We supply feed drives to a large machine-tool builder that reopens our prices every year.
We need an AC servo motor for its feed axes, delivered without an encoder because the builder fits its own.

1. Volume is 10,000 a year. This is a middle-priced product and cost matters a great deal. Tooling is acceptable where it removes repeated work. Bearings, seals and screws must be standard sizes with several sources.
2. Rating: 1.5 kW at 3000 rpm, 4.77 N m continuous, 14.3 N m peak, 5000 rpm top speed.
3. Supply: the machine's three-phase 200 V servo drive, 9.4 A rated and 28 A peak. The drive handles overload protection and emergency stops. No holding brake is needed.
4. Axes reverse often and cut fine finishes: rotor inertia at most 3 kg cm², cogging at most 1% of rated torque.
5. Mounting: 100 mm square flange, 95 h7 spigot 3 mm high, four M8 socket screws on a 115 mm circle, fitted from the motor's side.
6. Output: plain 19 h6 shaft, reaching 55 mm from the mounting face.
7. Shaft loads at mid-length: 490 N radial with 196 N axial in running; 980 N radial or 590 N inward while a coupling is fitted. Bearing rating life: 15,000 hours at 3000 rpm.
8. Encoder: 75 H7 pilot, four M5 on a 100 mm circle, driven through an Oldham coupling with a 5 mm tongue. The drive's angle to the magnetic poles must be the same on every motor.
9. Power connection: one MS3102A20-4P receptacle on top, with three phases and earth.
10. Room: at most 180 mm behind the mounting face without the encoder, and 110 mm above the shaft axis. Mass at most 6 kg.
11. Surroundings: coolant mist, up to 40 °C. IP65 with the encoder fitted; insulation class F. Motors wait in store without encoders, and dirt must stay out of the rear end.

# The design

**What the feed axis asks for**

1. There is one axis with no gearing, so the air gap must make the full 14.3 N m. The shaft end is the other hard case. The front bearing's middle lies 14 mm behind the mounting face and the rear one's 132 mm behind, a span of 118 mm. A load at mid-shaft overhangs by 41.5 mm, so 490 N puts 490 × 159.5 / 118 = 662 N on the front bearing, and 980 N puts 1325 N there.

**A rotor caught between inertia and length**

2. I choose a rotor 46 mm over its banding and 75 mm long. Rated torque needs a shear of 4.77 / (2π × 0.023² × 0.075) = 19 kPa at its surface, and the peak needs 57 kPa. As a solid cylinder of 7.5 g/cm³ it has an inertia of about 2.5 kg cm².
   - At equal shear, a 55 mm rotor could be shorter, but its inertia rises to 2.5 × (55/46)² = 3.6 kg cm². It fails.
   - A 40 mm rotor needs a 99 mm stack, and the motor becomes 185 mm long. It fails too.

3. Eight poles of 3.5 mm sintered neodymium tiles sit on the surface. At 5000 rpm each 9.3 g tile pulls with 0.0093 × 0.021 × 524² = 54 N on about 325 mm² of glue, or 0.17 MPa. Glass banding backs up the glue.

**Smooth torque without a winding needle**

4. The stator has twelve teeth with one coil on each. A distributed winding would cross over neighbouring coils and need taller end turns. These rise 5.4 mm above the stack.

5. A one-piece core with slots open to the bore would need a needle to pass between coils that stand only 1.2 mm apart, and the slot openings would add cogging. I split the core into a star of teeth, joined at the tips by 0.5 mm bridges, and a yoke ring. Coils are wound on bobbins on a spindle and pushed on from outside; the yoke then closes the star. The price is a second lamination die and some flux lost through the bridges.

6. The magnets stand in three rows, each turned 3° from the last. One sintered core serves all rows, because it has one keyway for the middle row and another 132° to each side of it: three pole pitches less 3°. I estimate cogging at 0.6% of rated torque.

7. Each coil has 23 turns of 1.2 mm copper, four coils in series per phase. At 9.4 A the wire carries 9.4 / 1.13 = 8.3 A/mm². I estimate 8.3 A for rated torque and 27 A for the peak with warm magnets, the latter too near the drive's 28 A to count as shown. The bobbins are glass-filled PPS for class F.

**A straight tube that holds a hot stator**

8. The housing is an extruded 6063 frame between two die-cast A380 brackets. A single cast cup would save a joint, but 1° of draft over 118 mm costs 2.1 mm a side, half of the frame's 4 mm wall at the flats. The extrusion has no draft, and its hollow corners clear 13 mm M8 heads by 1 mm.

9. The frame is shrunk onto the yoke. Aluminium outgrows steel by 92 × 11×10⁻⁶ × 100 = 0.10 mm over 100 K, which can use up the whole shrink. Retaining compound therefore fills the joint and a 6 mm key backs it up. At peak torque the key sees 14.3 / 0.045 = 318 N, about 13 MPa on its straight flank. A shoulder in front and a pin behind hold the stack lengthwise.

**Shaft loads kept away from the encoder**

10. A sealed 6204 in front locates the shaft. A turned ring clamps its outer ring against the bracket, with 0.3 mm left under the ring's flange so that the screw force reaches the bearing. A circlip passes an inward push into this bearing. The 6203 behind slides in its seat under a 70 N wave washer, because shaft and housing grow differently. An O-ring keeps its outer ring from creeping round.

11. The shaft is C45. Under 980 N its nominal stress is highest in the 19.4 mm undercut at the front bearing's shoulder: 38.6 N m / 718 mm³ = 54 MPa. In running this halves.

12. The encoder hub is pinned through a cross hole cut in the same clamping as the rotor's keyseat. The magnets are magnetised after assembly in a fixture that this hole clocks, so the rotor's angle repeats.

**Four pins, and a rear end that waits for its encoder**

13. A cast base carries the receptacle. Three 2 mm² leads run from a ring board behind the coils through a grommet. Slack of 30 mm lies behind the board, so the receptacle can be lifted for soldering. Earth has its own lead, lug and screw, and the base's feet stand on bare frame metal.

14. A bought 75 × 7 mm end cap closes the encoder pilot, 0.3 mm below the face. The encoder fitter pierces it and levers it out.

**How the pieces are made**

- Frame: extruded, sawn, bored in one chucking, milled and tapped.
- Brackets and connector base: die cast, with machined seats and joint faces. Two slides form the rear bracket's waist, which gives access to its screws.
- Star and yoke sheets: stamped from 0.5 mm M400-50A, 150 of each per motor, and bonded.
- Bobbins: injection moulded. Coils: wound on them.
- Rotor cores and encoder hub: sintered, with finished bores.
- Shaft: turned, keyseated, hardened under the seal and ground.
- Clamping and balance rings: turned aluminium.
- Connection board: FR4 with etched copper. Label: die-cut polyester foil.
- Gaskets: die-cut fluoro rubber. Grommet: moulded in the same rubber.
- Bought: bearings, circlip, washers, seals, O-rings, magnets, banding tape, keys, pins, screws, terminals, receptacle, end cap and sealant.

**Order of assembly and service**

1. Bond the stacks, wind the bobbins and push them onto the star. Slide on the warm yoke, solder the board and varnish.
2. Press the key into the frame, heat the frame, slide in the stator from the rear and fit the stop pin.
3. Fit grommet, gasket, base, earth lug and receptacle. Lay the lead slack from the open rear.
4. Build the rotor, then add both bearings, the hub and the front bracket.
5. Guide the rotor in from the front. The 40 mm rear bearing passes the board's 42 mm bore.
6. Fit the rear bracket, seal the connector base, test, then press in the end cap and stick on the label.

For bearing service, the encoder and the rear bracket come off first; the rotor then leaves with the front bracket.

**Check against the brief**

1. Volume and cost: processes suit 10,000 a year; not costed; suppliers' prices are needed. Bearings, seals and screws are standard: met.
2. Rated and peak torque: to be tested. 5000 rpm: to be tested, and I expect it only at light load, because the estimated back voltage there is 171 V even with warm magnets. The builder must say what torque it needs there.
3. Drive current: to be tested; the peak has little margin, so saturation must be worked out first. No brake is fitted.
4. Inertia: magnets 1.0, cores 0.8, shaft and the rest 0.8, so 2.6 of 3 kg cm²: met. Cogging: to be tested.
5. Mounting: 95 h7 spigot 3 mm high, four 9 mm holes on 115 mm: met. The rear flange's corners reach 55 mm from the axis, in the way of a long straight key, so the M8 screws need an angled or ball-ended one.
6. Output shaft: plain 19 h6, tip at 55 mm: met.
7. Shaft strength: 54 MPa against a yield of 305 MPa; in running 27 MPa, tripled for notches, against about 250 MPa in fatigue: met. 590 N inward: 19 MPa on the circlip groove, met. Bearing life: with 196 N axial plus 70 N preload, the equivalent load is about 860 N. With a 12.8 kN rating this gives (12,800/860)³ million turns, about 18,000 hours against 15,000: met by calculation. Grease life is to be tested.
8. Encoder face and coupling slot: 75 H7 pilot, four M5 on 100 mm, 5 mm slot: met. Repeatable angle: not met yet; the rear bracket's screws alone leave ±0.26° of play, so it needs a locating pin or the builder's leave.
9. Receptacle: met. Its pins are rated 23 A, so they may carry the 28 A peak only briefly.
10. Length 161 mm, height above the axis 97.4 mm, mass 5.1 kg: all met.
11. IP65 and winding temperature in 40 °C air: to be tested; I estimate 130 °C at rated torque. Class F: not met yet, as common FR4 is rated 130 °C and the leads 150 °C; both must change to 155 °C grades. Rear closure in store: fitted, its grip to be tested.

The main weakness is heat at peak current. Four pins leave none for a temperature sensor. At 28 A the wire carries 24.8 A/mm² and warms by about 4.5 K/s, so the drive must trip within 5 s from a hot start. Whether the builder's drive does is still to be asked. The aluminium bearing seats also have no steel liners, which saves two pieces but makes their machining critical.

design.py (build123d, millimetres) builds the pieces and their assembly, and ends with product, the parts list, where each made piece names the folder of its shop programs. Its other words: bodies: what moves as one, the first standing still; joins: how the copies of a body hold; joints: a tree, each at 0 in the pose drawn; flexible: thin and springy; cables: drawn only; order: each copy with the way it comes from, and how far; show: about six seconds of the product at work; stands: false if it is held, hung or bolted down; mounted: what a wall, door or bench holds; part_of: the larger machine; in_place: wound, tied or threaded where it sits; carries: the load of its use; yearly: how many are made in a year; spec: the ratings, loads, sizes and flows of such a product; drives: what moves each axis; tools: tool points with their payload; tolerances: datums, sizes and fits that matter, by piece. Part 1 of 2:

FILE: design.py
"""AC servo motor, 1.5 kW at 3000 rpm, 100 mm flange, plain shaft, for an encoder that is fitted separately.

Pieces on the motor's axis are built along their own z, which points to the shaft's tip, with y up.
A station (_AT) is a distance along that axis from the mounting face.
"""

import functools
import math

from build123d import *


# General
DRAFT = 1  # outer faces of castings and mouldings
CORE_DRAFT = 2.5  # inner faces of castings
STOCK = 0.5  # on cast faces that are machined
LEAD_IN = 0.5  # chamfer on spigots, seats and shaft steps
PILOT_PLAY = 0.06  # off the diameter of the cup ring's pilot
SEAT_PLAY = 0.01  # off the diameter of a bracket's spigot, a push fit that centres the rotor in the stator
SEAT_RUN_OUT = 0.03  # between the seats of one piece
ROOT_R = 1.5  # inside corners of castings
TAP_DRILL = {3: 2.5, 4: 3.3, 5: 4.2}
CLEARANCE = {4: 4.5}
CAP_HEAD = {4: (7, 3)}  # ISO 4762: across the head, across the socket's flats

# Mounting flange: IEC 60072 size F115, for M8 screws
FLANGE = 100
FLANGE_T = 10
FLANGE_CORNER_D = 135
SPIGOT_D = 95  # h7
SPIGOT_H = 3
MOUNT_PCD = 115
MOUNT_HOLE_D = 9

# Frame
FRAME_L = 118
FRAME_AT = -FLANGE_T
RELIEF = 33.2  # from the middle to the walls of the corner reliefs
RELIEF_R = 7.5
EDGE_R = 0.8
SIDE_GROOVE_W = 4.4
SIDE_GROOVE_FIRST = 14
SIDE_GROOVE_PITCH = 7.3
SIDE_GROOVE_DEPTHS = (2.5, 4.5, 6.5)  # they follow the bore
TOP_GROOVE_W = 3.4
TOP_GROOVE_X = 25.5
TOP_GROOVE_DEPTH = 1.5
GROOVE_R = 0.6
EXTRUDED_BORE = 90
FRONT_SEAT_D = 91
STATOR_D = 92
REAR_SEAT_D = 93
SEAT_L = 5.5  # length of the brackets' spigots
REAR_SEAT_L = SEAT_L + 0.5

# Bracket screws, four M4 at each end
BRACKET_SCREW_X = 29
BRACKET_SCREW_Y = 46
BRACKET_SCREW_L = 12
BRACKET_GRIP = 4.8  # metal under each head
BRACKET_THREAD = 9.5
HEAD_POCKET_W = 9
SLIT_X, SLIT_W, SLIT_T = 18, 10, 0.5  # the flange's cores drain through slits in the seam, two on each flat
DRILL_PAST = 2.5  # drilled depth beyond a blind thread

# O-rings on the spigots, under the cup ring and round the rear bearing, ISO 3601 cord
CORD = 1.5
CORD_GROOVE_W = 2.1
CORD_GROOVE_DEPTH = 1.15
CORD_GROOVE_FROM = 1.5

# Bearings, ISO 15: bore, outside, width, outside of the inner ring
FRONT_BEARING = (20, 47, 14, 28.6)  # 6204
REAR_BEARING = (17, 40, 12, 24.4)  # 6203
FRONT_BEARING_AT = -21  # its rear face
REAR_BEARING_AT = -138
JOURNAL_FIT = 0.01  # k5
FRONT_SEAT_FIT = 0.01  # M7
REAR_SEAT_PLAY = 0.01  # H6: the outer ring slides as the shaft warms, and an O-ring keeps it from creeping round
FRONT_SEAT_LIMITS, REAR_SEAT_LIMITS = (-0.025, 0), (0, 0.016)  # M7 and H6, from the bearing's own size
CIRCLIP_GROOVE_D, CIRCLIP_GROOVE_W, CIRCLIP_T = 19, 1.3, 1.2  # DIN 471, size 20
CIRCLIP_B, CIRCLIP_LUG, CIRCLIP_GAP, CIRCLIP_HOLE_D = 2.6, 4, 3.6, 2

# Inside of the front bracket
WEB_T = 4
RIB_T = 3
RIBS = 6
RECESS_D = 89
RECESS_AT = -4
FRONT_HUB_D = 55
FRONT_HUB_END = FRONT_BEARING_AT - 2.5  # the shoulder behind the bearing
SPIGOT_WALL = 4
BOSS_D = 8.5
BOSS_PCD = 60
BOSS_END = -18.5  # clear of the end turns
MOUNT_CORE_D = 7.6
BOSS_CORE_D, BOSS_CORE_DEPTH = 3.1, 8
RIB_H = 6
FLANGE_CORE_FROM, FLANGE_CORE_WALL, FLANGE_CORE_DEPTH = 47.2, 1.8, 6.5
CORNER_PIN_X, CORNER_PIN_Y, CORNER_PIN_D = 30.7, 38.3, 3.6
CUP_SCREWS = 3  # M4
CUP_SCREW_L = 10
CUP_THREAD = 9.5

# The cup ring clamps the front bearing's outer ring against the bracket's shoulder
CUP_D = 74
CUP_BORE = 30
CUP_GAP = 0.3  # under its flange, so that the screws' whole force goes into the bearing's ring
CUP_LEAD_IN = 0.3
CUP_COUNTERBORE_D = 8
CUP_COUNTERBORE_DEPTH = 4.2
CUP_RELIEF_DEPTH = 0.8
CLAMP_BORE = 41  # shoulder and cup ring touch the outer ring only
SEAL = (20, 35, 7)  # DIN 3760 AS
SEAL_SEAT_DEPTH = 7.3
WAVE_WASHER = (33.2, 39.6, 0.5, 1.9)  # bore, outside, sheet, working height; free it is 3.55 high, and presses with 70 N

# Rear bracket, with z = 0 on the frame's end
REAR_AT = FRAME_AT - FRAME_L
REAR_L = 33
REAR_PLATE_T = 6  # in the middle; the slides' draft thins it toward top and bottom
REAR_FLANGE = 87
REAR_FLANGE_T = 6
REAR_CORNER_D = 110
WAIST_D = 82
WAIST_BLEND_R = 4
PAD_H = 60.6
PAD_BLEND_R = 3
PAD_EDGE_R = 1
REAR_HUB_D = 47.5
REAR_HUB_Z = 3
REAR_WEB_Z = -11.5
REAR_HOLE_D = 31
PAD_WALL = 2.6  # round the cores in the pads
PAD_CORE_FLOOR = -4
PAD_CORE_FROM = 17  # above and below the axis
ENCODER_PILOT_D = 75  # H7, for an 85 mm square machine-tool encoder
ENCODER_PILOT_DEPTH = 7.3  # the rear cover ends just under the flange's face
ENCODER_PCD = 100  # four M5

# Rear cover: a rubber-covered steel end cap that seals the pilot and guards the hub until the encoder takes its place
COVER_L = 7
COVER_T, COVER_RIM = 1.5, 1.8  # its floor and its rim, over the rubber
COVER_LEAD_IN = (0.3, 1)  # across and along

# Stator core: a star of teeth in a yoke ring, so that coils wound on a spindle go on from outside
TEETH = 12
SHEET_T = 0.5
SHEETS = 150
STACK_L = SHEETS * SHEET_T
STACK_AT = -32  # its front face
STATOR_BORE = 47.2
TOOTH_W = 7.2
TOOTH_NECK = 24.7  # from the axis to where the tip widens
BRIDGE_T, BRIDGE_L = 0.5, 3  # they join the tips and close the slots, so that the magnets find no detent
TIP_R = 0.5
YOKE_FLAT = 40.9  # from the axis, square to each tooth
YOKE_R = 2
SOCKET_DEPTH, SOCKET_PLAY, SOCKET_R = 1, 0.04, 0.25  # for a tooth's end in the yoke
TOOTH_END_R = 0.3
STAR_FIT = 0.04  # across two teeth

# The stator in the frame: shrunk and bonded, keyed against the torque, and held between a shoulder and a pin
SHRINK_FIT = 0.1
YOKE_LIMITS = (-0.05, 0.05)  # on the yoke's outside, so that it is always tight
STATOR_KEY = (6, 20)  # DIN 6885 A, flush with the frame's top; its round end leads the yoke's notch in
STATOR_KEY_X = 7  # from the connector's middle, inside its gasket
NOTCH_PLAY, NOTCH_R = 0.1, 0.3
STOP_PIN_D, STOP_PIN_L = 4, 8  # ISO 2338, flush with the frame's top
STOP_PIN_Y, STOP_PIN_PLAY = 9, 0.3

# Bobbin: one seamless piece round the tooth, whose cheeks keep 2.5 of creepage from wire to iron
BOBBIN_FROM = 25  # from the axis
BOBBIN_WALL = 0.9
BOBBIN_PLAY, BOBBIN_END_PLAY = 0.05, 0.3  # to the tooth's sides and the yoke; to the stack's ends
BOBBIN_DRAFT = 0.5
CHEEK_T = 0.9
INNER_CHEEK_W, OUTER_CHEEK_W = 13, 20.6
CHEEK_H, CHEEK_CLIP = 9, 0.4  # the outer cheek carries the board so far from the stack, on a flat
BARREL_CORNER_R, CHEEK_ROOT_R, TOOTH_WINDOW_R = 1.2, 0.4, 0.25

# Coil: 23 turns of class 200 wire in three layers, 1.2 from its neighbours, and four coils in series a phase
WIRE_D = 1.2
WIRE_PITCH = 1.25  # over the enamel
WIRE_ROWS = 11
LAYER_STARTS = (2, 6)  # the rows at which the slot has room for the second and the third layer
TAIL_ROOM = 0.25  # the last row stands off so far, for the end turns to pass the start of the wire
WIRE_BEND = 1.8  # the first layer's, round the bobbin's corners
END_TURN_H, END_TURN_PITCH = 2, 1.4  # from the stack to the first layer, and from layer to layer
WIRE_INNER = BOBBIN_FROM + CHEEK_T + 0.05 + WIRE_D / 2  # from the axis to the first row
WIRE_SIDE = TOOTH_W / 2 + BOBBIN_WALL + 0.15 + WIRE_D / 2  # from the tooth's middle to the first layer

# Connection board, 3.6 clear of the highest end turns
BOARD_D = 84
BOARD_BORE = 42
BOARD_T = 1.6
BOARD_AT = STACK_AT - STACK_L - CHEEK_H - BOARD_T
TAIL_HOLE_D = 1.5
TAIL_PROUD = 1
LEAD_HOLE_D = 2.1

# Phase leads: crimped in angled terminals; each lies in a bight behind the board, which gives 30 of slack at the receptacle
LEAD_D = 2.2  # 2 mm2, cross-linked ETFE for 600 V and 150 C
LEAD_BEND = 7.2
LEAD_PITCH = 3.2
LEAD_Y = -5  # the middle one, where they rise to the window
LEAD_LAYER = 2.4  # the middle one lies so far behind the others
LEAD_SLANT = 37  # from the board up into the window
LEAD_KNEES = (40.8, 49, 62.5)  # heights above the axis at which they bend on the way to the receptacle
LEAD_DRIFT = 2.4  # sideways, as far as the second knee
BIGHT_R = 25.8  # from the axis to its inner run
TERMINAL_R, TERMINAL_H, TERMINAL_L = 37, 3.3, 6  # its pin from the axis, its barrel from the board, its mouth from the pin
TERMINAL_BACK = 2  # its pin from the tooth's middle
TERMINAL_D, TERMINAL_BORE = 3.3, 2.3
TERMINAL_PIN_D, TERMINAL_PROUD = 1.9, 0.5
TERMINALS = {"U": (1, 1), "V": (11, -1), "W": (3, 1)}  # each phase's first tooth, and the way round that its lead leaves

# Rotor
SHAFT_D = 19  # h6, no key
SHAFT_TIP = 55
TIP_CHAMFER = 1
SEAL_TRACK_TO = 4.5
FRONT_SHOULDER_D = 25.6
REAR_SHOULDER_D = 22
RING_SEAT_D = 26
RING_T = 4
PRESS_FIT = 0.07
UNDERCUT_W, UNDERCUT_DEPTH = 2, 0.3
CENTRE_D = 4  # centre holes

# Magnets: three rows, each between the ribs of a keyed core, and each turned on from the last
POLES = 8
TILES = 3
TILE_GAP = 0.1
SKEW_STEP = 3  # with closed slots this leaves cogging under 1% of the rated torque; more adds ripple under load
MAGNET_T = 3.5
MAGNET_ARC = 39
GLUE_LINE = 0.02
ROTOR_D = 46  # over the banding
BAND_T = 0.3
MAGNET_D = ROTOR_D - 2 * BAND_T
TILE_L = STACK_L / TILES - TILE_GAP
CORE_D = MAGNET_D - 2 * (MAGNET_T + GLUE_LINE)
CORE_BORE = 29
CORE_SEAT_D = CORE_BORE - 2 * GLUE_LINE
POLE_RIB_W, POLE_RIB_H, POLE_RIB_R = 1.9, 1.2, 0.4
ROTOR_KEY = (4, 45)  # DIN 6885 A, under a north pole, in line with the encoder hub's pin
KEYSEAT_DEPTH, KEYWAY_DEPTH, KEYWAY_PLAY = 2.5, 1.8, 0.04  # in the shaft; in a core
POISE_D, POISE_DEPTH, POISE_FROM = 6, 6, 29  # two holes in line with the key make up for its mass
KEYWAY_STEP = 3 * 360 / POLES - SKEW_STEP  # a core has three keyways, one for each row

# Second shaft end and its drive hub for the encoder's Oldham coupling
STUB_D = 12
STUB_NECK_D = 16
STUB_L = 8.5
HUB_AT = -144  # its front face
HUB_D = 21
HUB_L = 13
HUB_SPAN = 28
HUB_FORK_W = 11
HUB_SLOT_W = 5
HUB_SLOT_DEPTH = 4
PIN_D, PIN_L = 3, 20  # ISO 8752
PIN_FROM = 4.5

# Connector base, built upright with x toward the shaft's tip and z = 0 on its underside
CONNECTOR_AT = -103.5
BASE = 43.2
BASE_H = 25.2
BASE_R = 2
BASE_DRAFT = 1.5
BASE_ROOM_D = 32  # at its floor
BASE_FLOOR = 2.8
BASE_SCREW_Y = 11.8
BASE_SCREW_L = 8
FOOT_D = 8  # the feet set the gasket's squeeze
CORNER_CORE_D, CORNER_CORE_H = 6.5, 16.4  # they end short of the receptacle's blind threads
EARTH_X, EARTH_Y = 10.8, 5.2
EARTH_BOSS_H = 7.3
EARTH_SCREW_L = 8
GASKET_T = 1
GASKET_GAP = 0.8  # squeezed by a fifth
GASKET_PLAY = 0.2
GASKET_W, GASKET_TONGUE_W, GASKET_TONGUE_R = 2.5, 3, 1  # the base's gasket
WINDOW_X, WINDOW_Y = -11.5, -4  # from the connector's middle
WINDOW_L, WINDOW_W, WINDOW_R = 11, 17, 4.5
LEAD_WAY_L, LEAD_WAY_W, LEAD_WAY_H = 15, 21, 9  # the leads' way through the base's floor
GROMMET_WALL = 1
GROMMET_DEPTH = 5
BEAD_W, BEAD_H = 2.4, 4.5  # the sealant, laid evenly

# Receptacle: MIL-DTL-5015 MS3102A20-4P, coupling thread 1 1/4-18 UNEF
PLATE = 38.1
PLATE_T = 2.4
PLATE_R = 3.5
PLATE_HOLES = 29.4
PLATE_HOLE_D = 3.2
BARREL_D = 31.75
BARREL_PITCH = 25.4 / 18
BARREL_ROOT_D = 30.1
BARREL_BORE = 27
BARREL_H = 19
BARREL_PLAIN = 2.5  # at each end of the thread
KEY_W, KEY_H = 3, 1.3
BACK_D, BACK_L = 28.6, 6
CONTACT_D = 2.4
CONTACT_PITCH = 7.9
CONTACT_TIP = 19.5
CUP_END = -9.5  # the solder cups' mouths
SOLDER_CUP_D = 3.6
RECEPTACLE_SCREW_L = 6
RECEPTACLE_THREAD = 4.5
GASKET_RECESS_D = 37  # inside the screws, which draw the plate down on metal

# Earth lug
LUG_D, LUG_T, LUG_HOLE_D = 8, 1.6, 4.3
LUG_END, LUG_BARREL_L, LUG_BARREL_D, LUG_BORE = 14, 7, 4.2, 2.6
LUG_TURN = 154
LOOP_R, LOOP_EXIT = 14.3, 35  # the earth lead's slack round the base's wall, and its heading from there to the pin
LOCK_WASHER = (4.1, 7.6, 0.9)  # DIN 127 B

# Label
LABEL_L, LABEL_W, LABEL_T, LABEL_R = 51, 12, 0.2, 1
LABEL_AT = -67

ON_BASE = (Align.CENTER, Align.CENTER, Align.MIN)
FROM_TOP = (Align.CENTER, Align.CENTER, Align.MAX)
BRACKET_SCREWS = [(sx * BRACKET_SCREW_X, sy * BRACKET_SCREW_Y) for sx, sy in ((1, 1), (-1, 1), (-1, -1), (1, -1))]
BASE_SCREWS = [(0, side * BASE_SCREW_Y) for side in (1, -1)]
RECEPTACLE_SCREWS = [(sx * PLATE_HOLES / 2, sy * PLATE_HOLES / 2) for sx, sy in ((1, 1), (-1, 1), (-1, -1), (1, -1))]
TOOTH_ANGLES = [90 + k * 360 / TEETH for k in range(TEETH)]
CUP_SCREW_ANGLES = [k * 360 / CUP_SCREWS for k in range(CUP_SCREWS)]
STACK_END = STACK_AT - STACK_L
STACK_MIDDLE = STACK_AT - STACK_L / 2
STOP_PIN = (STACK_END - STOP_PIN_PLAY - STOP_PIN_D / 2 - CONNECTOR_AT, STOP_PIN_Y)


def slope(angle):
    return math.tan(math.radians(angle))


def polar(radius, angle):
    return radius * math.cos(math.radians(angle)), radius * math.sin(math.radians(angle))


def swung(point, angle):
    """A point of the plane, turned about the origin."""
    c, s = polar(1, angle)
    return point[0] * c - point[1] * s, point[0] * s + point[1] * c


def outline(corners, plane=Plane.XY):
    """A face through corners (x, y) or (x, y, radius)."""
    with BuildSketch(plane) as sketch:
        with BuildLine():
            Polyline(*[corner[:2] for corner in corners], close=True)
        make_face()
        for radius in {corner[2] for corner in corners if len(corner) == 3}:
            places = [corner[:2] for corner in corners if corner[2:] == (radius,)]
            fillet([v for v in sketch.vertices() if any(math.dist((v.X, v.Y), place) < 1e-4 for place in places)], radius)
    return sketch.sketch


def section(corners):
    """Half the section of a round piece, through corners (r, z) or (r, z, radius)."""
    return outline(corners, Plane.XZ)


def tapped(size, thread):
    """A blind tapped hole down from each current location."""
    Cylinder(size / 2, thread, align=FROM_TOP, mode=Mode.SUBTRACT)
    Cylinder(TAP_DRILL[size] / 2, thread + DRILL_PAST, align=FROM_TOP, mode=Mode.SUBTRACT)


def clipped_square(side, corner_d, z):
    with BuildSketch(Plane.XY.offset(z)) as sketch:
        Rectangle(side, side)
        Circle(corner_d / 2, mode=Mode.INTERSECT)
        fillet(sketch.vertices(), 2)
    return sketch.sketch


def body_outline():
    """The square with hollow corners that frame and rear bracket share."""
    half = FLANGE / 2
    corner = [(half, RELIEF, EDGE_R), (RELIEF, RELIEF, RELIEF_R), (RELIEF, half, EDGE_R)]
    return [(*swung(point, turn), point[2]) for turn in (0, 90, 180, 270) for point in corner]


def spigot(seat_d, face, way):
    """A bracket's spigot with its O-ring groove, from the joint face to its end; way is 1 or -1 along z."""
    r, floor = (seat_d - SEAT_PLAY) / 2, seat_d / 2 - CORD_GROOVE_DEPTH
    near, far = CORD_GROOVE_FROM, CORD_GROOVE_FROM + CORD_GROOVE_W
    steps = [(r, 0), (r, near), (floor, near), (floor, far), (r, far), (r, SEAT_L - LEAD_IN), (r - LEAD_IN, SEAT_L)]
    return [(radius, face + way * along) for radius, along in steps]


def mouth(d, face, way, size=LEAD_IN):
    """The chamfered mouth of a bore that runs from face along way."""
    return [(d / 2 + size, face), (d / 2, face + way * size)]


# ---------------------------------------------------------------- housing


def frame_outline():
    """The extrusion's outside: three grooves each side of the label flats, one near each edge of top and bottom."""
    half, quarter = FLANGE / 2, []
    for k, depth in enumerate(SIDE_GROOVE_DEPTHS):
        low = SIDE_GROOVE_FIRST + k * SIDE_GROOVE_PITCH - SIDE_GROOVE_W / 2
        high = low + SIDE_GROOVE_W
        quarter += [(x, y, GROOVE_R) for x, y in ((half, low), (half - depth, low), (half - depth, high), (half, high))]
    quarter += body_outline()[:3]
    outer, inner, floor = TOP_GROOVE_X + TOP_GROOVE_W / 2, TOP_GROOVE_X - TOP_GROOVE_W / 2, half - TOP_GROOVE_DEPTH
    quarter += [(x, y, GROOVE_R) for x, y in ((outer, half), (outer, floor), (inner, floor), (inner, half))]
    upper = quarter + [(-x, y, r) for x, y, r in reversed(quarter)]
    return upper + [(-x, -y, r) for x, y, r in upper]


# The frame's bore from the rear end: bracket seat, stator seat with its shoulder, bracket seat
FRAME_BORE = [
    *mouth(REAR_SEAT_D, -FRAME_L, 1),
    (REAR_SEAT_D / 2, REAR_SEAT_L - FRAME_L),
    (STATOR_D / 2, REAR_SEAT_L + 1 - FRAME_L),
    (STATOR_D / 2, STACK_AT - FRAME_AT),
    (FRONT_SEAT_D / 2, STACK_AT - FRAME_AT),
    (FRONT_SEAT_D / 2, -1.2),
    (FRONT_SEAT_D / 2 + LEAD_IN, 0),
]


def make_frame():
    top = Plane((0, FLANGE / 2, CONNECTOR_AT - FRAME_AT), x_dir=(0, 0, 1), z_dir=(0, 1, 0))
    with BuildPart() as frame:
        extrude(outline(frame_outline()), amount=FRAME_L, dir=(0, 0, -1))
        revolve(section([(0, -FRAME_L), *FRAME_BORE, (0, 0)]), Axis.Z, mode=Mode.SUBTRACT)
        for end in (Plane.XY, Plane((0, 0, -FRAME_L), z_dir=(0, 0, -1), x_dir=(1, 0, 0))):
            with Locations(end), Locations(*BRACKET_SCREWS):
                tapped(4, BRACKET_THREAD)
        with BuildSketch(top):  # lead window, the base's screws, the stator's key and stop pin
            with Locations((WINDOW_X, WINDOW_Y)):
                RectangleRounded(WINDOW_L, WINDOW_W, WINDOW_R)
            with Locations(*BASE_SCREWS):
                Circle(4 / 2)
            with Locations((STATOR_KEY_X, 0)):
                SlotOverall(STATOR_KEY[1], STATOR_KEY[0])
            with Locations(STOP_PIN):
                Circle(STOP_PIN_D / 2)
        extrude(amount=-10, mode=Mode.SUBTRACT)
    return frame.part


def head_pockets(z, depth, taper=0):
    """U-shaped pockets for the bracket screws' heads, open to top and bottom, from their floor at z."""
    with BuildPart() as pockets:
        with BuildSketch(Plane.XY.offset(z)):
            with Locations(*[(x, y + math.copysign(HEAD_POCKET_W / 2, y)) for x, y in BRACKET_SCREWS]):
                SlotCenterToCenter(HEAD_POCKET_W, HEAD_POCKET_W - 0.4, rotation=90)
        extrude(amount=depth, taper=-taper)
    return pockets.part


def cored(sketch, depth, draft=CORE_DRAFT, radius=1):
    """Drafted pockets with rounded floors, sunk from the faces of a level sketch; depth is signed along z."""
    with BuildPart() as pockets:
        for face in sketch.faces():
            extrude(face if face.normal_at().Z * depth > 0 else -face, amount=abs(depth), taper=draft)
        fillet(pockets.edges().group_by(Axis.Z)[-1 if depth > 0 else 0], radius)
    return pockets.part


def bays(inner, outer, z, boss_r=0):
    """The openings between the ribs that tie a bearing hub to the rim."""
    with BuildSketch(Plane.XY.offset(z)) as sketch:
        Circle(outer)
        Circle(inner, mode=Mode.SUBTRACT)
        with PolarLocations(BOSS_PCD / 2, RIBS):
            Rectangle(outer, RIB_T, mode=Mode.SUBTRACT)
        if boss_r:
            with PolarLocations(BOSS_PCD / 2, CUP_SCREWS):
                Circle(boss_r, mode=Mode.SUBTRACT)
        fillet(sketch.vertices().filter_by(lambda v: abs(v.Y) > 0.01), 1.6)
    return sketch.sketch


def flange_cores():
    """The pockets in the front flange's rear face, which the frame covers, and their slits."""
    back, side = FRAME_AT - STOCK, FLANGE - 2 * FLANGE_CORE_WALL
    with BuildSketch(Plane.XY.offset(back)) as sketch:
        Rectangle(side, 2 * (RELIEF - FLANGE_CORE_WALL))
        Rectangle(2 * (BRACKET_SCREW_X - HEAD_POCKET_W / 2 - FLANGE_CORE_WALL), side)
        Circle(FLANGE_CORE_FROM, mode=Mode.SUBTRACT)
        for across in (0, 90):
            Rectangle(2 * SLIT_X - SLIT_W - 3, 2 * FLANGE, rotation=across, mode=Mode.SUBTRACT)
        fillet(sketch.vertices(), 1)
        with GridLocations(2 * CORNER_PIN_X, 2 * CORNER_PIN_Y, 2, 2):
            Circle(CORNER_PIN_D / 2)
    with BuildPart() as cores:
        add(cored(sketch.sketch, FLANGE_CORE_DEPTH, radius=0.6))
        with BuildSketch(Plane.XY.offset(back)):
            with PolarLocations(FLANGE / 2, 4), Locations((0, SLIT_X), (0, -SLIT_X)):
                Rectangle(3 * FLANGE_CORE_WALL, SLIT_W - 2)
        extrude(amount=STOCK + SLIT_T, taper=10)
    return cores.part


@functools.cache
def front_casting():
    """The front bracket as it leaves the die, parted at the flange's rear face."""
    lean, back, face = slope(CORE_DRAFT), FRAME_AT - STOCK, SPIGOT_H + STOCK
    floor, web, shoulder, rim_end = RECESS_AT + STOCK, RECESS_AT - WEB_T, FRONT_BEARING_AT + STOCK, FRAME_AT - SEAT_L - STOCK
    bore, hole, rim = FRONT_BEARING[1] / 2 - STOCK, CLAMP_BORE / 2 - STOCK, FRONT_SEAT_D / 2 - SPIGOT_WALL
    with BuildPart() as casting:
        extrude(clipped_square(FLANGE, FLANGE_CORNER_D, back), amount=FLANGE_T + 2 * STOCK, taper=DRAFT)
        Cylinder(SPIGOT_D / 2 - 2, 4 * FLANGE_T, mode=Mode.SUBTRACT)
        revolve(section([  # both spigots and the web
            (0, floor), (RECESS_D / 2 - STOCK - (face - floor) * lean, floor, ROOT_R), (RECESS_D / 2 - STOCK, face),
            (SPIGOT_D / 2 + STOCK - 0.15, face), (SPIGOT_D / 2 + STOCK, STOCK, 0.6), (SPIGOT_D / 2 + 2, STOCK), (SPIGOT_D / 2 + 2, back),
            (FRONT_SEAT_D / 2 + STOCK + 0.2, back, 0.6), (FRONT_SEAT_D / 2 + STOCK, rim_end), (rim + 0.6, rim_end), (rim, web - RIB_H), (0, web - RIB_H),
        ]), Axis.Z)
        with BuildSketch(Plane.XY.offset(web - RIB_H)) as hub:  # bearing hub with its screw bosses
            Circle(FRONT_HUB_D / 2)
            with PolarLocations(BOSS_PCD / 2, CUP_SCREWS):
                Circle(BOSS_D / 2)
            fillet(hub.vertices().filter_by(lambda v: abs(math.hypot(v.X, v.Y) - FRONT_HUB_D / 2) < 0.01), 1.8)
        extrude(amount=BOSS_END - web + RIB_H, taper=CORE_DRAFT)
        neck, nose = [FRONT_HUB_D / 2 - (web - RIB_H - z) * lean for z in (BOSS_END, FRONT_HUB_END)]
        revolve(section([(0, BOSS_END), (neck, BOSS_END), (nose, FRONT_HUB_END, ROOT_R), (0, FRONT_HUB_END)]), Axis.Z)
        add(cored(bays(FRONT_HUB_D / 2 + 0.2, rim - 0.2, web - RIB_H, BOSS_D / 2 + 0.2), RIB_H), mode=Mode.SUBTRACT)
        revolve(section([  # the bearing's seat and its shoulder
            (0, floor), (bore, floor), (bore - (floor - shoulder) * lean, shoulder, 0.8), (hole, shoulder), (hole - 0.2, FRONT_HUB_END), (0, FRONT_HUB_END),
        ]), Axis.Z, mode=Mode.SUBTRACT)
        add([head_pockets(FRAME_AT + BRACKET_GRIP, FLANGE_T, CORE_DRAFT), flange_cores()], mode=Mode.SUBTRACT)
        with BuildSketch(Plane.XY.offset(back)):
            with PolarLocations(MOUNT_PCD / 2, 4, 45):
                Circle(MOUNT_CORE_D / 2)
        extrude(amount=FLANGE_T + 2, taper=-CORE_DRAFT, mode=Mode.SUBTRACT)
        add(boss_cores(), mode=Mode.SUBTRACT)
    return casting.part


def boss_cores():
    """Tapered leads for the drills in the hub's bosses."""
    with BuildPart() as cores:
        with BuildSketch(Plane.XY.offset(RECESS_AT + STOCK)):
            with PolarLocations(BOSS_PCD / 2, CUP_SCREWS):
                Circle(BOSS_CORE_D / 2)
        extrude(amount=-BOSS_CORE_DEPTH, taper=2)
    return cores.part


# What the lathe leaves of the front bracket: the shaft's side, the frame's side, the bearing seat
FRONT_PILOT = [(SPIGOT_D / 2 - LEAD_IN, SPIGOT_H), (SPIGOT_D / 2, SPIGOT_H - LEAD_IN), (SPIGOT_D / 2, 0), (FLANGE_CORNER_D / 2 + 1, 0)]
FRONT_RECESS = [*mouth(RECESS_D, SPIGOT_H, -1), (RECESS_D / 2, RECESS_AT, 1)]
FRONT_JOINT = [(FLANGE_CORNER_D / 2 + 1, FRAME_AT), *spigot(FRONT_SEAT_D, FRAME_AT, -1)]
CUP_AT = RECESS_AT + CUP_GAP  # the underside of the cup ring's flange
CUP_GROOVE = [(FRONT_BEARING[1] / 2 + CORD_GROOVE_W, z) for z in (RECESS_AT, CUP_AT - CORD_GROOVE_DEPTH)]
FRONT_SEAT = [
    *CUP_GROOVE,
    *mouth(FRONT_BEARING[1] - FRONT_SEAT_FIT, CUP_AT - CORD_GROOVE_DEPTH, -1, CUP_LEAD_IN),
    ((FRONT_BEARING[1] - FRONT_SEAT_FIT) / 2, FRONT_BEARING_AT),
    (CLAMP_BORE / 2, FRONT_BEARING_AT),
    (CLAMP_BORE / 2, FRONT_HUB_END - 1),
]


def make_front_bracket():
    between = (BOSS_PCD + BOSS_D) / 2 + 3
    hub = [(between, FRAME_AT - SEAT_L), (between, FRONT_HUB_END - 1)]
    with BuildPart() as bracket:
        add(front_casting())
        revolve(section([*FRONT_PILOT, *FRONT_JOINT, *hub, *FRONT_SEAT[::-1], *FRONT_RECESS[::-1]]), Axis.Z, mode=Mode.INTERSECT)
        with PolarLocations(MOUNT_PCD / 2, 4, 45):
            Hole(MOUNT_HOLE_D / 2)
        with Locations(*BRACKET_SCREWS):
            Hole(CLEARANCE[4] / 2)
        with Locations(*[(*polar(BOSS_PCD / 2, a), RECESS_AT) for a in CUP_SCREW_ANGLES]):
            tapped(4, CUP_THREAD)
    return bracket.part


def plate_back(side):
    """The drafted plane of the rear bracket's plate that the upper (1) or lower (-1) slide leaves."""
    return Plane((0, 0, -REAR_PLATE_T), x_dir=(1, 0, 0), z_dir=(0, -side * slope(DRAFT), 1))


def flange_front(side):
    """The drafted plane of the encoder flange that the same slide leaves."""
    return Plane((0, side * PAD_H / 2, REAR_FLANGE_T - REAR_L), x_dir=(1, 0, 0), z_dir=(0, side * slope(DRAFT), 1))


def waist_notch():
    """What the upper slide takes out of the rear bracket: it leaves the round waist, the pads and the blend."""
    with BuildPart() as notch:
        with BuildSketch(Plane.XY.offset(-REAR_L)) as profile:
            with Locations((0, PAD_H / 2)):
                Rectangle(FLANGE, FLANGE / 2, align=(Align.CENTER, Align.MIN))
            Circle(WAIST_D / 2, mode=Mode.SUBTRACT)
            fillet(profile.vertices().filter_by(lambda v: abs(v.X) < WAIST_D / 2), PAD_BLEND_R)
        extrude(amount=REAR_L)
        split(bisect_by=flange_front(1), keep=Keep.TOP)
        end = notch.faces().sort_by(Axis.Z)[0]
        fillet(end.edges().filter_by(lambda e: abs(e.center().X) < FLANGE / 2 - 1 and e.center().Y < FLANGE / 2), WAIST_BLEND_R)
    return notch.part


def rear_half():
    """The upper half of the rear bracket's outside: plate, waist, pads and encoder flange."""
    back = -REAR_L - STOCK
    with BuildPart() as plate:
        extrude(outline(body_outline(), Plane.XY.offset(-REAR_PLATE_T)), amount=REAR_PLATE_T + STOCK, dir=(0, 0, 1), taper=DRAFT)
        split(bisect_by=plate_back(1), keep=Keep.TOP)
    with BuildPart() as half:
        extrude(clipped_square(REAR_FLANGE, REAR_CORNER_D, back), amount=-back - 2, taper=-DRAFT)
        add(waist_notch(), mode=Mode.SUBTRACT)
        pad_top = half.edges().filter_by(lambda e: abs(e.center().Y - PAD_H / 2) < 0.01 and abs(e.center().X) > REAR_FLANGE / 2)
        fillet(pad_top.sort_by(SortBy.LENGTH)[-2:], PAD_EDGE_R)
        add(plate.part)
        split(bisect_by=Plane.XZ, keep=Keep.BOTTOM)
        step = half.faces().filter_by(plate_back(1)).sort_by(SortBy.AREA)[-1]
        inside = REAR_FLANGE / 2 + 1
        fillet(step.edges().filter_by(lambda e: all(max(abs(v.X), v.Y) < inside and min(abs(v.X), v.Y) < RELIEF - 1 for v in e.vertices())), ROOT_R)
    return half.part


@functools.cache
def rear_casting():
    """The rear bracket as it leaves the die, whose two slides form the waist."""
    lean, back, rim_end, hub_end = slope(CORE_DRAFT), -REAR_L - STOCK, SEAT_L + STOCK, REAR_HUB_Z + STOCK
    rim, room, web_back = REAR_SEAT_D / 2 - SPIGOT_WALL, WAIST_D / 2 - RIB_T, REAR_WEB_Z - WEB_T
    bore, seat_floor, hole = REAR_BEARING[1] / 2 - STOCK, REAR_SEAT_FLOOR + STOCK, REAR_HOLE_D / 2 - STOCK
    pilot = ENCODER_PILOT_D / 2 - STOCK
    with BuildPart() as casting:
        add(rear_half())
        mirror(about=Plane.XZ)
        add(head_pockets(-BRACKET_GRIP, -1), mode=Mode.SUBTRACT)
        root = REAR_SEAT_D / 2 + STOCK + 0.3  # the spigot
        revolve(section([(0, 0), (root + 1, 0), (root + 1, STOCK), (root, STOCK, 0.6), (root - SEAT_L * lean, rim_end), (0, rim_end)]), Axis.Z)
        revolve(section([  # the room round the bearing hub, the seat and the encoder's recess
            (0, rim_end), (rim + rim_end * lean, rim_end), (rim, -1, ROOT_R), (REAR_HUB_D / 2, -1, 0.8), (REAR_HUB_D / 2 - (hub_end + 1) * lean, hub_end),
            (bore, hub_end), (bore - (hub_end - seat_floor) * lean, seat_floor, 0.8), (hole, seat_floor), (hole - 0.2, web_back),
            (pilot - (web_back - back) * lean, web_back, ROOT_R), (pilot, back), (0, back),
        ]), Axis.Z, mode=Mode.SUBTRACT)
        add(cored(bays(REAR_HUB_D / 2 + 0.9, room, -1), REAR_WEB_Z + 1), mode=Mode.SUBTRACT)
        with BuildSketch(Plane.XY.offset(back)) as pads:  # cores in the pads
            Rectangle(REAR_FLANGE - 2 * PAD_WALL, PAD_H - 2 * PAD_WALL)
            Circle(ENCODER_PILOT_D / 2 + PAD_WALL, mode=Mode.SUBTRACT)
            Rectangle(FLANGE, 2 * PAD_CORE_FROM, mode=Mode.SUBTRACT)
            fillet(pads.vertices(), 1.6)
        add(cored(pads.sketch, PAD_CORE_FLOOR - back, 1.2, 0.6), mode=Mode.SUBTRACT)
    return casting.part


# What the lathe leaves of the rear bracket: the frame's side, the bearing seat, the encoder's pilot
REAR_SEAT_FLOOR = REAR_BEARING_AT - REAR_AT - WAVE_WASHER[3]
REAR_JOINT = [(FLANGE_CORNER_D / 2 - 5, 0), *spigot(REAR_SEAT_D, 0, 1)]
REAR_BORE = REAR_BEARING[1] + REAR_SEAT_PLAY
CREEP_RING_Z = REAR_BEARING_AT - REAR_AT + REAR_BEARING[2] / 2
CREEP_GROOVE = [(REAR_BORE / 2 + out * CORD_GROOVE_DEPTH, CREEP_RING_Z + side * CORD_GROOVE_W / 2) for out, side in ((0, 1), (1, 1), (1, -1), (0, -1))]
REAR_SEAT = [*mouth(REAR_BORE, REAR_HUB_Z, -1), *CREEP_GROOVE, (REAR_BORE / 2, REAR_SEAT_FLOOR), (REAR_HOLE_D / 2, REAR_SEAT_FLOOR), (REAR_HOLE_D / 2, REAR_WEB_Z - WEB_T - 1)]
REAR_PILOT = [*mouth(ENCODER_PILOT_D, -REAR_L, 1), (ENCODER_PILOT_D / 2, ENCODER_PILOT_DEPTH - REAR_L), (ENCODER_PILOT_D / 2 - 2, ENCODER_PILOT_DEPTH - REAR_L)]


def make_rear_bracket():
    hub = [(WAIST_D / 3, SEAT_L), (WAIST_D / 3, REAR_HUB_Z)]
    with BuildPart() as bracket:
        add(rear_casting())
        revolve(section([(REAR_JOINT[0][0], -REAR_L), *REAR_JOINT, *hub, *REAR_SEAT, *REAR_PILOT[::-1]]), Axis.Z, mode=Mode.INTERSECT)
        with Locations(*BRACKET_SCREWS):
            Cylinder(CLEARANCE[4] / 2, REAR_PLATE_T, align=FROM_TOP, mode=Mode.SUBTRACT)
        with Locations((0, 0, -REAR_L)), PolarLocations(ENCODER_PCD / 2, 4, 45):
            Cylinder(5 / 2, REAR_FLANGE_T + 2, align=ON_BASE, mode=Mode.SUBTRACT)
    return bracket.part


# The cup ring, with z = 0 under its flange
CUP_T = SPIGOT_H - CUP_AT
CUP_END_Z = FRONT_BEARING_AT + FRONT_BEARING[2] - CUP_AT
CUP_PILOT_R = (FRONT_BEARING[1] - PILOT_PLAY) / 2
CUP_OUTSIDE = [(CUP_PILOT_R - CUP_LEAD_IN, CUP_END_Z), (CUP_PILOT_R, CUP_END_Z + CUP_LEAD_IN), (CUP_PILOT_R, 0), (CUP_D / 2 - LEAD_IN, 0), (CUP_D / 2, LEAD_IN), (CUP_D / 2, CUP_T - LEAD_IN), (CUP_D / 2 - LEAD_IN, CUP_T)]
CUP_SEAL_SEAT = [(SEAL[1] / 2 + 0.3, CUP_T), (SEAL[1] / 2, CUP_T - 0.9), (SEAL[1] / 2, CUP_T - SEAL_SEAT_DEPTH), (CUP_BORE / 2, CUP_T - SEAL_SEAT_DEPTH)]
CUP_RELIEF = [(CLAMP_BORE / 2, CUP_END_Z), (CLAMP_BORE / 2 - CUP_RELIEF_DEPTH, CUP_END_Z + CUP_RELIEF_DEPTH), (CUP_BORE / 2, CUP_END_Z + CUP_RELIEF_DEPTH)]


def make_cup_ring():
    with BuildPart() as ring:
        revolve(section([*CUP_OUTSIDE, *CUP_SEAL_SEAT, *CUP_RELIEF[::-1]]), Axis.Z)
        with Locations(*[(*polar(BOSS_PCD / 2, a), CUP_T) for a in CUP_SCREW_ANGLES]):
            CounterBoreHole(CLEARANCE[4] / 2, CUP_COUNTERBORE_D / 2, CUP_COUNTERBORE_DEPTH)
    return ring.part


def make_label():
    with BuildPart() as label:
        with BuildSketch():
            RectangleRounded(LABEL_L, LABEL_W, LABEL_R)
        extrude(amount=LABEL_T)
    return label.part


# ---------------------------------------------------------------- stator


def star_outline():
    """The teeth and the bridges between their tips, as corners with their radii."""
    end, bridge = YOKE_FLAT + SOCKET_DEPTH + STAR_FIT / 2, STATOR_BORE / 2 + BRIDGE_T
    side = [(end, TOOTH_W / 2, TOOTH_END_R), (TOOTH_NECK, TOOTH_W / 2, TIP_R), (*swung((bridge, -BRIDGE_L / 2), 180 / TEETH), TIP_R)]
    tooth = [(x, -y, r) for x, y, r in reversed(side)] + side
    return [(*swung(corner, angle), corner[2]) for angle in TOOTH_ANGLES for corner in tooth]


def yoke_inside():
    """A flat behind each coil, with the socket for that tooth's end."""
    half = (TOOTH_W + SOCKET_PLAY) / 2
    socket = [(YOKE_FLAT + deep * SOCKET_DEPTH, side * half, SOCKET_R) for deep, side in ((0, -1), (1, -1), (1, 1), (0, 1))]
    flat = [*socket, (YOKE_FLAT, YOKE_FLAT * slope(180 / TEETH), YOKE_R)]
    return [(*swung(corner, angle), corner[2]) for angle in TOOTH_ANGLES for corner in flat]


def notch_outline():
    """The key's notch, in the yoke behind the top tooth."""
    half, floor, rim = (STATOR_KEY[0] + NOTCH_PLAY) / 2, FLANGE / 2 - STATOR_KEY[0] - NOTCH_PLAY, STATOR_D / 2 + 0.5
    return [(-half, floor, NOTCH_R), (half, floor, NOTCH_R), (half, rim, NOTCH_R), (-half, rim, NOTCH_R)]


def make_lamination():
    star = outline(star_outline())
    with BuildPart() as lamination:
        with BuildSketch():
            add(star)
            Circle(STATOR_BORE / 2, mode=Mode.SUBTRACT)
        extrude(amount=SHEET_T)
    return lamination.part


def make_yoke_lamination():
    inside, notch = outline(yoke_inside()), outline(notch_outline())
    with BuildPart() as lamination:
        with BuildSketch():
            Circle((STATOR_D + SHRINK_FIT) / 2)
            add([inside, notch], mode=Mode.SUBTRACT)
        extrude(amount=SHEET_T)
    return lamination.part


BOBBIN_TO = YOKE_FLAT - BOBBIN_PLAY
BOBBIN_MIDDLE = (BOBBIN_FROM + BOBBIN_TO) / 2
TOOTH_ROOM = (TOOTH_W / 2 + BOBBIN_PLAY, STACK_L / 2 + BOBBIN_END_PLAY)


def tooth_window():
    """The bobbin's hollow, which widens from the middle to each cheek."""
    with BuildPart() as window:
        with BuildSketch(Plane.YZ.offset(BOBBIN_MIDDLE)):
            RectangleRounded(2 * TOOTH_ROOM[0], 2 * TOOTH_ROOM[1], TOOTH_WINDOW_R)
        extrude(amount=BOBBIN_TO - BOBBIN_MIDDLE, both=True, taper=-BOBBIN_DRAFT)
    return window.part


def barrel_outline():
    """What the wire is wound on; its ends are drafted from the parting line."""
    y, z = [half + (BOBBIN_TO - BOBBIN_MIDDLE) * slope(BOBBIN_DRAFT) + BOBBIN_WALL for half in TOOTH_ROOM]
    end = [(y, z, BARREL_CORNER_R), (0, z + y * slope(BOBBIN_DRAFT)), (-y, z, BARREL_CORNER_R)]
    return end + [(-a, -b, *radius) for a, b, *radius in end]


def make_bobbin():
    """It sits on a tooth that lies along x, with z = 0 in the middle of the stack."""
    inner, outer, lean = BOBBIN_FROM + CHEEK_T, BOBBIN_TO - CHEEK_T, slope(BOBBIN_DRAFT) * OUTER_CHEEK_W
    side = [(inner - lean, OUTER_CHEEK_W), (outer + lean, OUTER_CHEEK_W)]
    winding_room = outline([(inner, 0), *side, (outer, 0), *[(x, -y) for x, y in reversed(side)]])
    with BuildPart() as bobbin:
        with BuildSketch(Plane.YZ.offset(BOBBIN_FROM)):
            SlotCenterToCenter(STACK_L, INNER_CHEEK_W, rotation=90)
        extrude(amount=2 * CHEEK_T)
        with BuildSketch(Plane.YZ.offset(BOBBIN_TO)):
            SlotOverall(STACK_L + 2 * (CHEEK_H + CHEEK_CLIP), OUTER_CHEEK_W, rotation=90)
            Rectangle(2 * OUTER_CHEEK_W, STACK_L + 2 * CHEEK_H, mode=Mode.INTERSECT)
        extrude(amount=-2 * CHEEK_T)
        extrude(winding_room, amount=STACK_L, both=True, mode=Mode.SUBTRACT)
        extrude(outline(barrel_outline(), Plane.YZ.offset(BOBBIN_FROM)), amount=BOBBIN_TO - BOBBIN_FROM, dir=(1, 0, 0))
        barrel = bobbin.faces().filter_by(lambda f: f.bounding_box().size.X > 2 * CHEEK_T)
        fillet(barrel.edges().filter_by(lambda e: abs(e.center().X - BOBBIN_MIDDLE) > CHEEK_T), CHEEK_ROOT_R)
        add(tooth_window(), mode=Mode.SUBTRACT)
    return bobbin.part


def coil_layers():
    """The rows of each layer in winding order: toward the bore, back over it, and toward the bore again."""
    rows = [WIRE_INNER + k * WIRE_PITCH for k in range(WIRE_ROWS - 1)]
    return [rows[-1] + WIRE_PITCH + TAIL_ROOM, *rows[::-1]], rows[LAYER_STARTS[0] :], rows[LAYER_STARTS[1] :][::-1]


def coil_legs():
    """Where the wire runs through the slots, and in which layer; the second layer's last leg steps out a row, to let the third begin."""
    first, second, third = [[(x, side * (WIRE_SIDE + k * WIRE_PITCH), k) for x in rows for side in (-1, 1)] for k, rows in enumerate(coil_layers())]
    second[-1] = (second[-1][0] + WIRE_PITCH, *second[-1][1:])
    return first + second + third


def coil_path():
    """The wire's corners from tail to tail, and the radius of each bend; both tails pass through the board."""
    legs, tail = coil_legs(), -STACK_L - CHEEK_H - BOARD_T - TAIL_PROUD
    corners, radii = [], []
    for k, pair in enumerate(zip(legs, legs[1:])):
        rise = END_TURN_H + pair[1][2] * END_TURN_PITCH
        corners += [Vector(x, y, -STACK_L - rise if k % 2 else rise) for x, y, _ in pair]
        radii += [WIRE_BEND + layer * WIRE_PITCH for _, _, layer in pair]
    return [Vector(*legs[0][:2], tail), *corners, Vector(*legs[-1][:2], tail)], radii


def make_coil():
    corners, radii = coil_path()
    with BuildPart() as coil:
        with BuildLine() as wire:
            at = corners[0]
            for before, corner, after, radius in zip(corners, corners[1:], corners[2:], radii):
                run = Line(at, corner + (before - corner).normalized() * radius)
                at = corner + (after - corner).normalized() * radius
                TangentArc(run @ 1, at, tangent=run % 1)
            Line(at, corners[-1])
        with BuildSketch(Plane(corners[0])):
            Circle(WIRE_D / 2)
        sweep(path=wire.wire())
    return coil.part


def coil_tails(tooth):
    """The start and the finish of that tooth's coil on the board."""
    legs = coil_legs()
    return [swung(leg, TOOTH_ANGLES[tooth]) for leg in (legs[0], legs[-1])]


LEAD_PADS = {phase: swung((TERMINAL_R, -way * TERMINAL_BACK), TOOTH_ANGLES[tooth]) for phase, (tooth, way) in TERMINALS.items()}


def make_connection_board():
    with BuildPart() as board:
        with BuildSketch():
            Circle(BOARD_D / 2)
            Circle(BOARD_BORE / 2, mode=Mode.SUBTRACT)
            with Locations(*[tail for tooth in range(TEETH) for tail in coil_tails(tooth)]):
                Circle(TAIL_HOLE_D / 2, mode=Mode.SUBTRACT)
            with Locations(*LEAD_PADS.values()):
                Circle(LEAD_HOLE_D / 2, mode=Mode.SUBTRACT)
        extrude(amount=BOARD_T)
    return board.part


def make_lead_terminal():
    """It stands on the board at z = 0, and its lead leaves along x."""
    with BuildPart() as terminal:
        Cylinder(TERMINAL_PIN_D / 2, BOARD_T + TERMINAL_PROUD, align=FROM_TOP)
        chamfer(terminal.edges().filter_by(GeomType.CIRCLE).sort_by(Axis.Z)[0], 0.3)
        Box(TERMINAL_BORE, TERMINAL_BORE, TERMINAL_H + TERMINAL_BORE / 4, align=ON_BASE)
        with BuildSketch(Plane.YZ.offset(TERMINAL_L)), Locations((0, TERMINAL_H)):  # crimp barrel
            Circle(TERMINAL_D / 2)
            Circle(TERMINAL_BORE / 2, mode=Mode.SUBTRACT)
        extrude(amount=1 - TERMINAL_L)
    return terminal.part


# ---------------------------------------------------------------- rotor

STUB_END = HUB_AT - STUB_L
CIRCLIP_AT = FRONT_BEARING_AT + FRONT_BEARING[2]  # it keeps a push on the shaft's tip off the encoder

# The shaft's steps from each end to the core, as diameter and the station of the shoulder that ends it
FRONT_STEPS = [
    (SHAFT_D, SEAL_TRACK_TO),
    (FRONT_BEARING[0] + JOURNAL_FIT, FRONT_BEARING_AT),
    (FRONT_SHOULDER_D, STACK_AT + RING_T + 2),
    (RING_SEAT_D + PRESS_FIT, STACK_AT),
]
REAR_STEPS = [
    (STUB_D + JOURNAL_FIT, HUB_AT),
    (STUB_NECK_D, REAR_BEARING_AT - LEAD_IN),
    (REAR_BEARING[0] + JOURNAL_FIT, REAR_BEARING_AT + REAR_BEARING[2]),
    (REAR_SHOULDER_D, STACK_END - RING_T - LEAD_IN),
    (RING_SEAT_D + PRESS_FIT, STACK_END),
]
# Grinding undercuts at the shoulders of journals and stub, as diameter, shoulder and the way to the shaft's end
UNDERCUTS = [(*FRONT_STEPS[1], 1), (*REAR_STEPS[0], -1), (*REAR_STEPS[2], -1)]


def shaft_profile(steps, end, way, chamfer_size):
    """One end of the shaft up to the core; way points from that end inward. A small step is a cone, a lead-in for seal or bearing."""
    corners = [(steps[0][0] / 2 - chamfer_size, end), (steps[0][0] / 2, end + way * chamfer_size)]
    for (d, shoulder), (rise, _) in zip(steps, [*steps[1:], (CORE_SEAT_D, 0)]):
        if rise - d < 2:
            corners += [(d / 2, shoulder), (rise / 2, shoulder + way * 1.5)]
        else:
            root = () if any(cut[1] == shoulder for cut in UNDERCUTS) else (LEAD_IN,)
            corners += [(d / 2, shoulder, *root), (rise / 2 - LEAD_IN, shoulder), (rise / 2, shoulder + way * LEAD_IN)]
    return corners


def make_shaft():
    centre_depth = CENTRE_D / 2 / slope(30)
    front = shaft_profile(FRONT_STEPS, SHAFT_TIP, -1, TIP_CHAMFER)
    rear = shaft_profile(REAR_STEPS, STUB_END, 1, LEAD_IN)
    core_top = Plane((0, CORE_SEAT_D / 2, STACK_MIDDLE), x_dir=(0, 0, 1), z_dir=(0, 1, 0))
    with BuildPart() as shaft:
        revolve(section([(0, SHAFT_TIP - centre_depth), (CENTRE_D / 2, SHAFT_TIP), *front, *rear[::-1], (CENTRE_D / 2, STUB_END), (0, STUB_END + centre_depth)]), Axis.Z)
        for d, shoulder, way in UNDERCUTS:
            floor, far = d / 2 - UNDERCUT_DEPTH, shoulder + way * UNDERCUT_W
            revolve(section([(floor, shoulder), (d / 2 + 1, shoulder), (d / 2 + 1, far), (floor, far)]), Axis.Z, mode=Mode.SUBTRACT)
        with BuildSketch(Plane.XZ), Locations((CIRCLIP_GROOVE_D / 2, CIRCLIP_AT)):
            Rectangle(CIRCLIP_B, CIRCLIP_GROOVE_W, align=Align.MIN)
        revolve(axis=Axis.Z, mode=Mode.SUBTRACT)
        with BuildSketch(core_top.offset(-KEYSEAT_DEPTH)):
            SlotOverall(ROTOR_KEY[1], ROTOR_KEY[0])
        extrude(amount=ROTOR_KEY[0], mode=Mode.SUBTRACT)
        with Locations(core_top), GridLocations(2 * POISE_FROM, 0, 2, 1):
            Hole(POISE_D / 2, POISE_DEPTH)
        with Locations(Plane.XZ.shift_origin((0, 0, HUB_AT - PIN_FROM))):
            Hole(PIN_D / 2)
    return shaft.part


def core_outline():
    """The magnets' seats, with a rib between each two."""
    with BuildSketch() as sketch:
        Circle(CORE_D / 2)
        with PolarLocations(CORE_D / 2, POLES, 180 / POLES):
            RectangleRounded(2 * POLE_RIB_H, POLE_RIB_W, POLE_RIB_R)
    return sketch.sketch


def core_bore(d):
    """The bore with its keyways; the one along y is the middle row's."""
    with BuildSketch() as sketch:
        Circle(d / 2)
        with PolarLocations(CORE_BORE / 2, TILES, 90 - KEYWAY_STEP, 2 * KEYWAY_STEP, endpoint=True):
            RectangleRounded(2 * KEYWAY_DEPTH, ROTOR_KEY[0] + KEYWAY_PLAY, 0.2)
    return sketch.sketch


def make_rotor_core():
    with BuildPart() as core:
        extrude(core_outline(), amount=TILE_L / 2, both=True)
        extrude(core_bore(CORE_BORE), amount=TILE_L, both=True, mode=Mode.SUBTRACT)
        for way in (1, -1):
            revolve(section([(0, way * TILE_L / 2), *mouth(CORE_BORE, way * TILE_L / 2, -way), (0, way * (TILE_L / 2 - LEAD_IN))]), Axis.Z, mode=Mode.SUBTRACT)
    return core.part


def make_balance_ring():
    with BuildPart() as ring:
        with BuildSketch():
            Circle(MAGNET_D / 2)
            Circle(RING_SEAT_D / 2, mode=Mode.SUBTRACT)
        extrude(amount=RING_T)
        chamfer(ring.edges().filter_by(GeomType.CIRCLE), LEAD_IN)
    return ring.part


def make_magnet():
    with BuildPart() as magnet:
        with BuildSketch(Plane.XZ):
            with Locations(((MAGNET_D - MAGNET_T) / 2, 0)):
                Rectangle(MAGNET_T, TILE_L)
        revolve(axis=Axis.Z, revolution_arc=MAGNET_ARC)
    return magnet.part


def make_banding():
    with BuildPart() as banding:
        with BuildSketch():
            Circle(ROTOR_D / 2)
            Circle(MAGNET_D / 2, mode=Mode.SUBTRACT)
        extrude(amount=STACK_L + RING_T)
    return banding.part


def hub_outline():
    with BuildSketch() as sketch:
        Circle(HUB_D / 2)
        RectangleRounded(HUB_SPAN, HUB_FORK_W, 1)
        fillet(sketch.vertices().filter_by(lambda v: abs(math.hypot(v.X, v.Y) - HUB_D / 2) < 0.01 and abs(v.Y) > 1), 1.5)
    return sketch.sketch


def make_encoder_hub():
    with BuildPart() as hub:
        extrude(hub_outline(), amount=-HUB_L)
        Hole(STUB_D / 2)
        chamfer(hub.faces().sort_by(Axis.Z)[-1].inner_wires()[0].edges(), LEAD_IN)
        with Locations((0, 0, -HUB_L)):
            Box(HUB_SPAN + 2, HUB_SLOT_W, HUB_SLOT_DEPTH, align=ON_BASE, mode=Mode.SUBTRACT)
        with Locations(Plane.XZ.shift_origin((0, 0, -PIN_FROM))):
            Hole(PIN_D / 2)
    return hub.part


# ---------------------------------------------------------------- power connector

LEAD_WAY_X = WINDOW_X + (LEAD_WAY_L - WINDOW_L) / 2


def lead_way():
    """The pocket through which the leads rise from the window into the base."""
    with BuildPart() as way:
        with BuildSketch():
            with Locations((LEAD_WAY_X, 0)):
                RectangleRounded(LEAD_WAY_L, LEAD_WAY_W, WINDOW_R)
        extrude(amount=LEAD_WAY_H, taper=CORE_DRAFT)
        fillet(way.faces().sort_by(Axis.Z)[-1].edges(), ROOT_R)
    return way.part


def corner_cores():
    """They hollow the base's corners from below."""
    with BuildPart() as cores:
        with BuildSketch():
            with Locations(*RECEPTACLE_SCREWS):
                Circle(CORNER_CORE_D / 2)
        extrude(amount=CORNER_CORE_H, taper=CORE_DRAFT)
        fillet(cores.edges().group_by(Axis.Z)[-1], 0.6)
    return cores.part


@functools.cache
def base_casting():
    """The connector base as it leaves the die, parted at its underside."""
    with BuildPart() as casting:
        with BuildSketch():
            RectangleRounded(BASE, BASE, BASE_R)
        extrude(amount=BASE_H + STOCK, taper=BASE_DRAFT)
        room = BASE_ROOM_D / 2
        revolve(section([(0, BASE_FLOOR), (room, BASE_FLOOR, 0.6), (room + BASE_H * slope(BASE_DRAFT), BASE_H + STOCK), (0, BASE_H + STOCK)]), Axis.Z, mode=Mode.SUBTRACT)
        with BuildSketch(Plane.XY.offset(EARTH_BOSS_H)):
            with Locations((EARTH_X, EARTH_Y)):
                Circle(BOSS_D / 2)
        extrude(amount=1 - EARTH_BOSS_H, taper=-CORE_DRAFT)
        with BuildSketch():
            with Locations(*BASE_SCREWS):
                Circle(FOOT_D / 2)
        extrude(amount=-GASKET_GAP - STOCK, taper=5)
        add([lead_way(), corner_cores()], mode=Mode.SUBTRACT)
    return casting.part


def make_connector_base():
    with BuildPart() as base:
        add(base_casting())
        split(bisect_by=Plane.XY.offset(BASE_H), keep=Keep.BOTTOM)
        split(bisect_by=Plane.XY.offset(-GASKET_GAP), keep=Keep.TOP)
        with Locations(*BASE_SCREWS):
            Hole(CLEARANCE[4] / 2)
        with Locations((EARTH_X, EARTH_Y)):
            Hole(4 / 2)
        with Locations((0, 0, BASE_H)):
            Cylinder(GASKET_RECESS_D / 2, GASKET_GAP, align=FROM_TOP, mode=Mode.SUBTRACT)
            with Locations(*RECEPTACLE_SCREWS):
                tapped(3, RECEPTACLE_THREAD)
    return base.part


RING_GASKET_D, RING_GASKET_BORE = GASKET_RECESS_D - 2 * GASKET_PLAY, BACK_D + 2 * GASKET_PLAY


def gasket_window():
    """It leaves a frame so narrow that two screws draw the base's feet down on the metal, with a tongue to each foot."""
    half, tip = (BASE - GASKET_PLAY) / 2 - GASKET_W, BASE_SCREW_Y + FOOT_D / 2 + GASKET_PLAY
    quarter = [(half, half, BASE_R), (GASKET_TONGUE_W / 2, half, GASKET_TONGUE_R), (GASKET_TONGUE_W / 2, tip, GASKET_TONGUE_R)]
    upper = quarter + [(-x, y, r) for x, y, r in reversed(quarter)]
    return upper + [(-x, -y, r) for x, y, r in upper]


def make_base_gasket():
    window = outline(gasket_window())
    with BuildPart() as gasket:
        with BuildSketch():
            RectangleRounded(BASE - GASKET_PLAY, BASE - GASKET_PLAY, BASE_R)
            add(window, mode=Mode.SUBTRACT)
        extrude(amount=GASKET_T)
    return gasket.part


def make_receptacle_gasket():
    with BuildPart() as gasket:
        with BuildSketch():
            Circle(RING_GASKET_D / 2)
            Circle(RING_GASKET_BORE / 2, mode=Mode.SUBTRACT)
        extrude(amount=GASKET_T)
    return gasket.part


def window_outline(grown, z=0):
    with BuildSketch(Plane.XY.offset(z)) as sketch:
        RectangleRounded(WINDOW_L + 2 * grown, WINDOW_W + 2 * grown, WINDOW_R + grown)
    return sketch.sketch


def make_grommet():
    """It lines the frame's window, and the base holds its flange down."""
    with BuildPart() as grommet:
        extrude(window_outline(0), amount=-GROMMET_DEPTH)
        chamfer(grommet.faces().sort_by(Axis.Z)[0].edges(), 0.3)
        extrude(window_outline(GROMMET_WALL), amount=GASKET_T)
        extrude(window_outline(-GROMMET_WALL), amount=2 * GROMMET_DEPTH, both=True, mode=Mode.SUBTRACT)
    return grommet.part
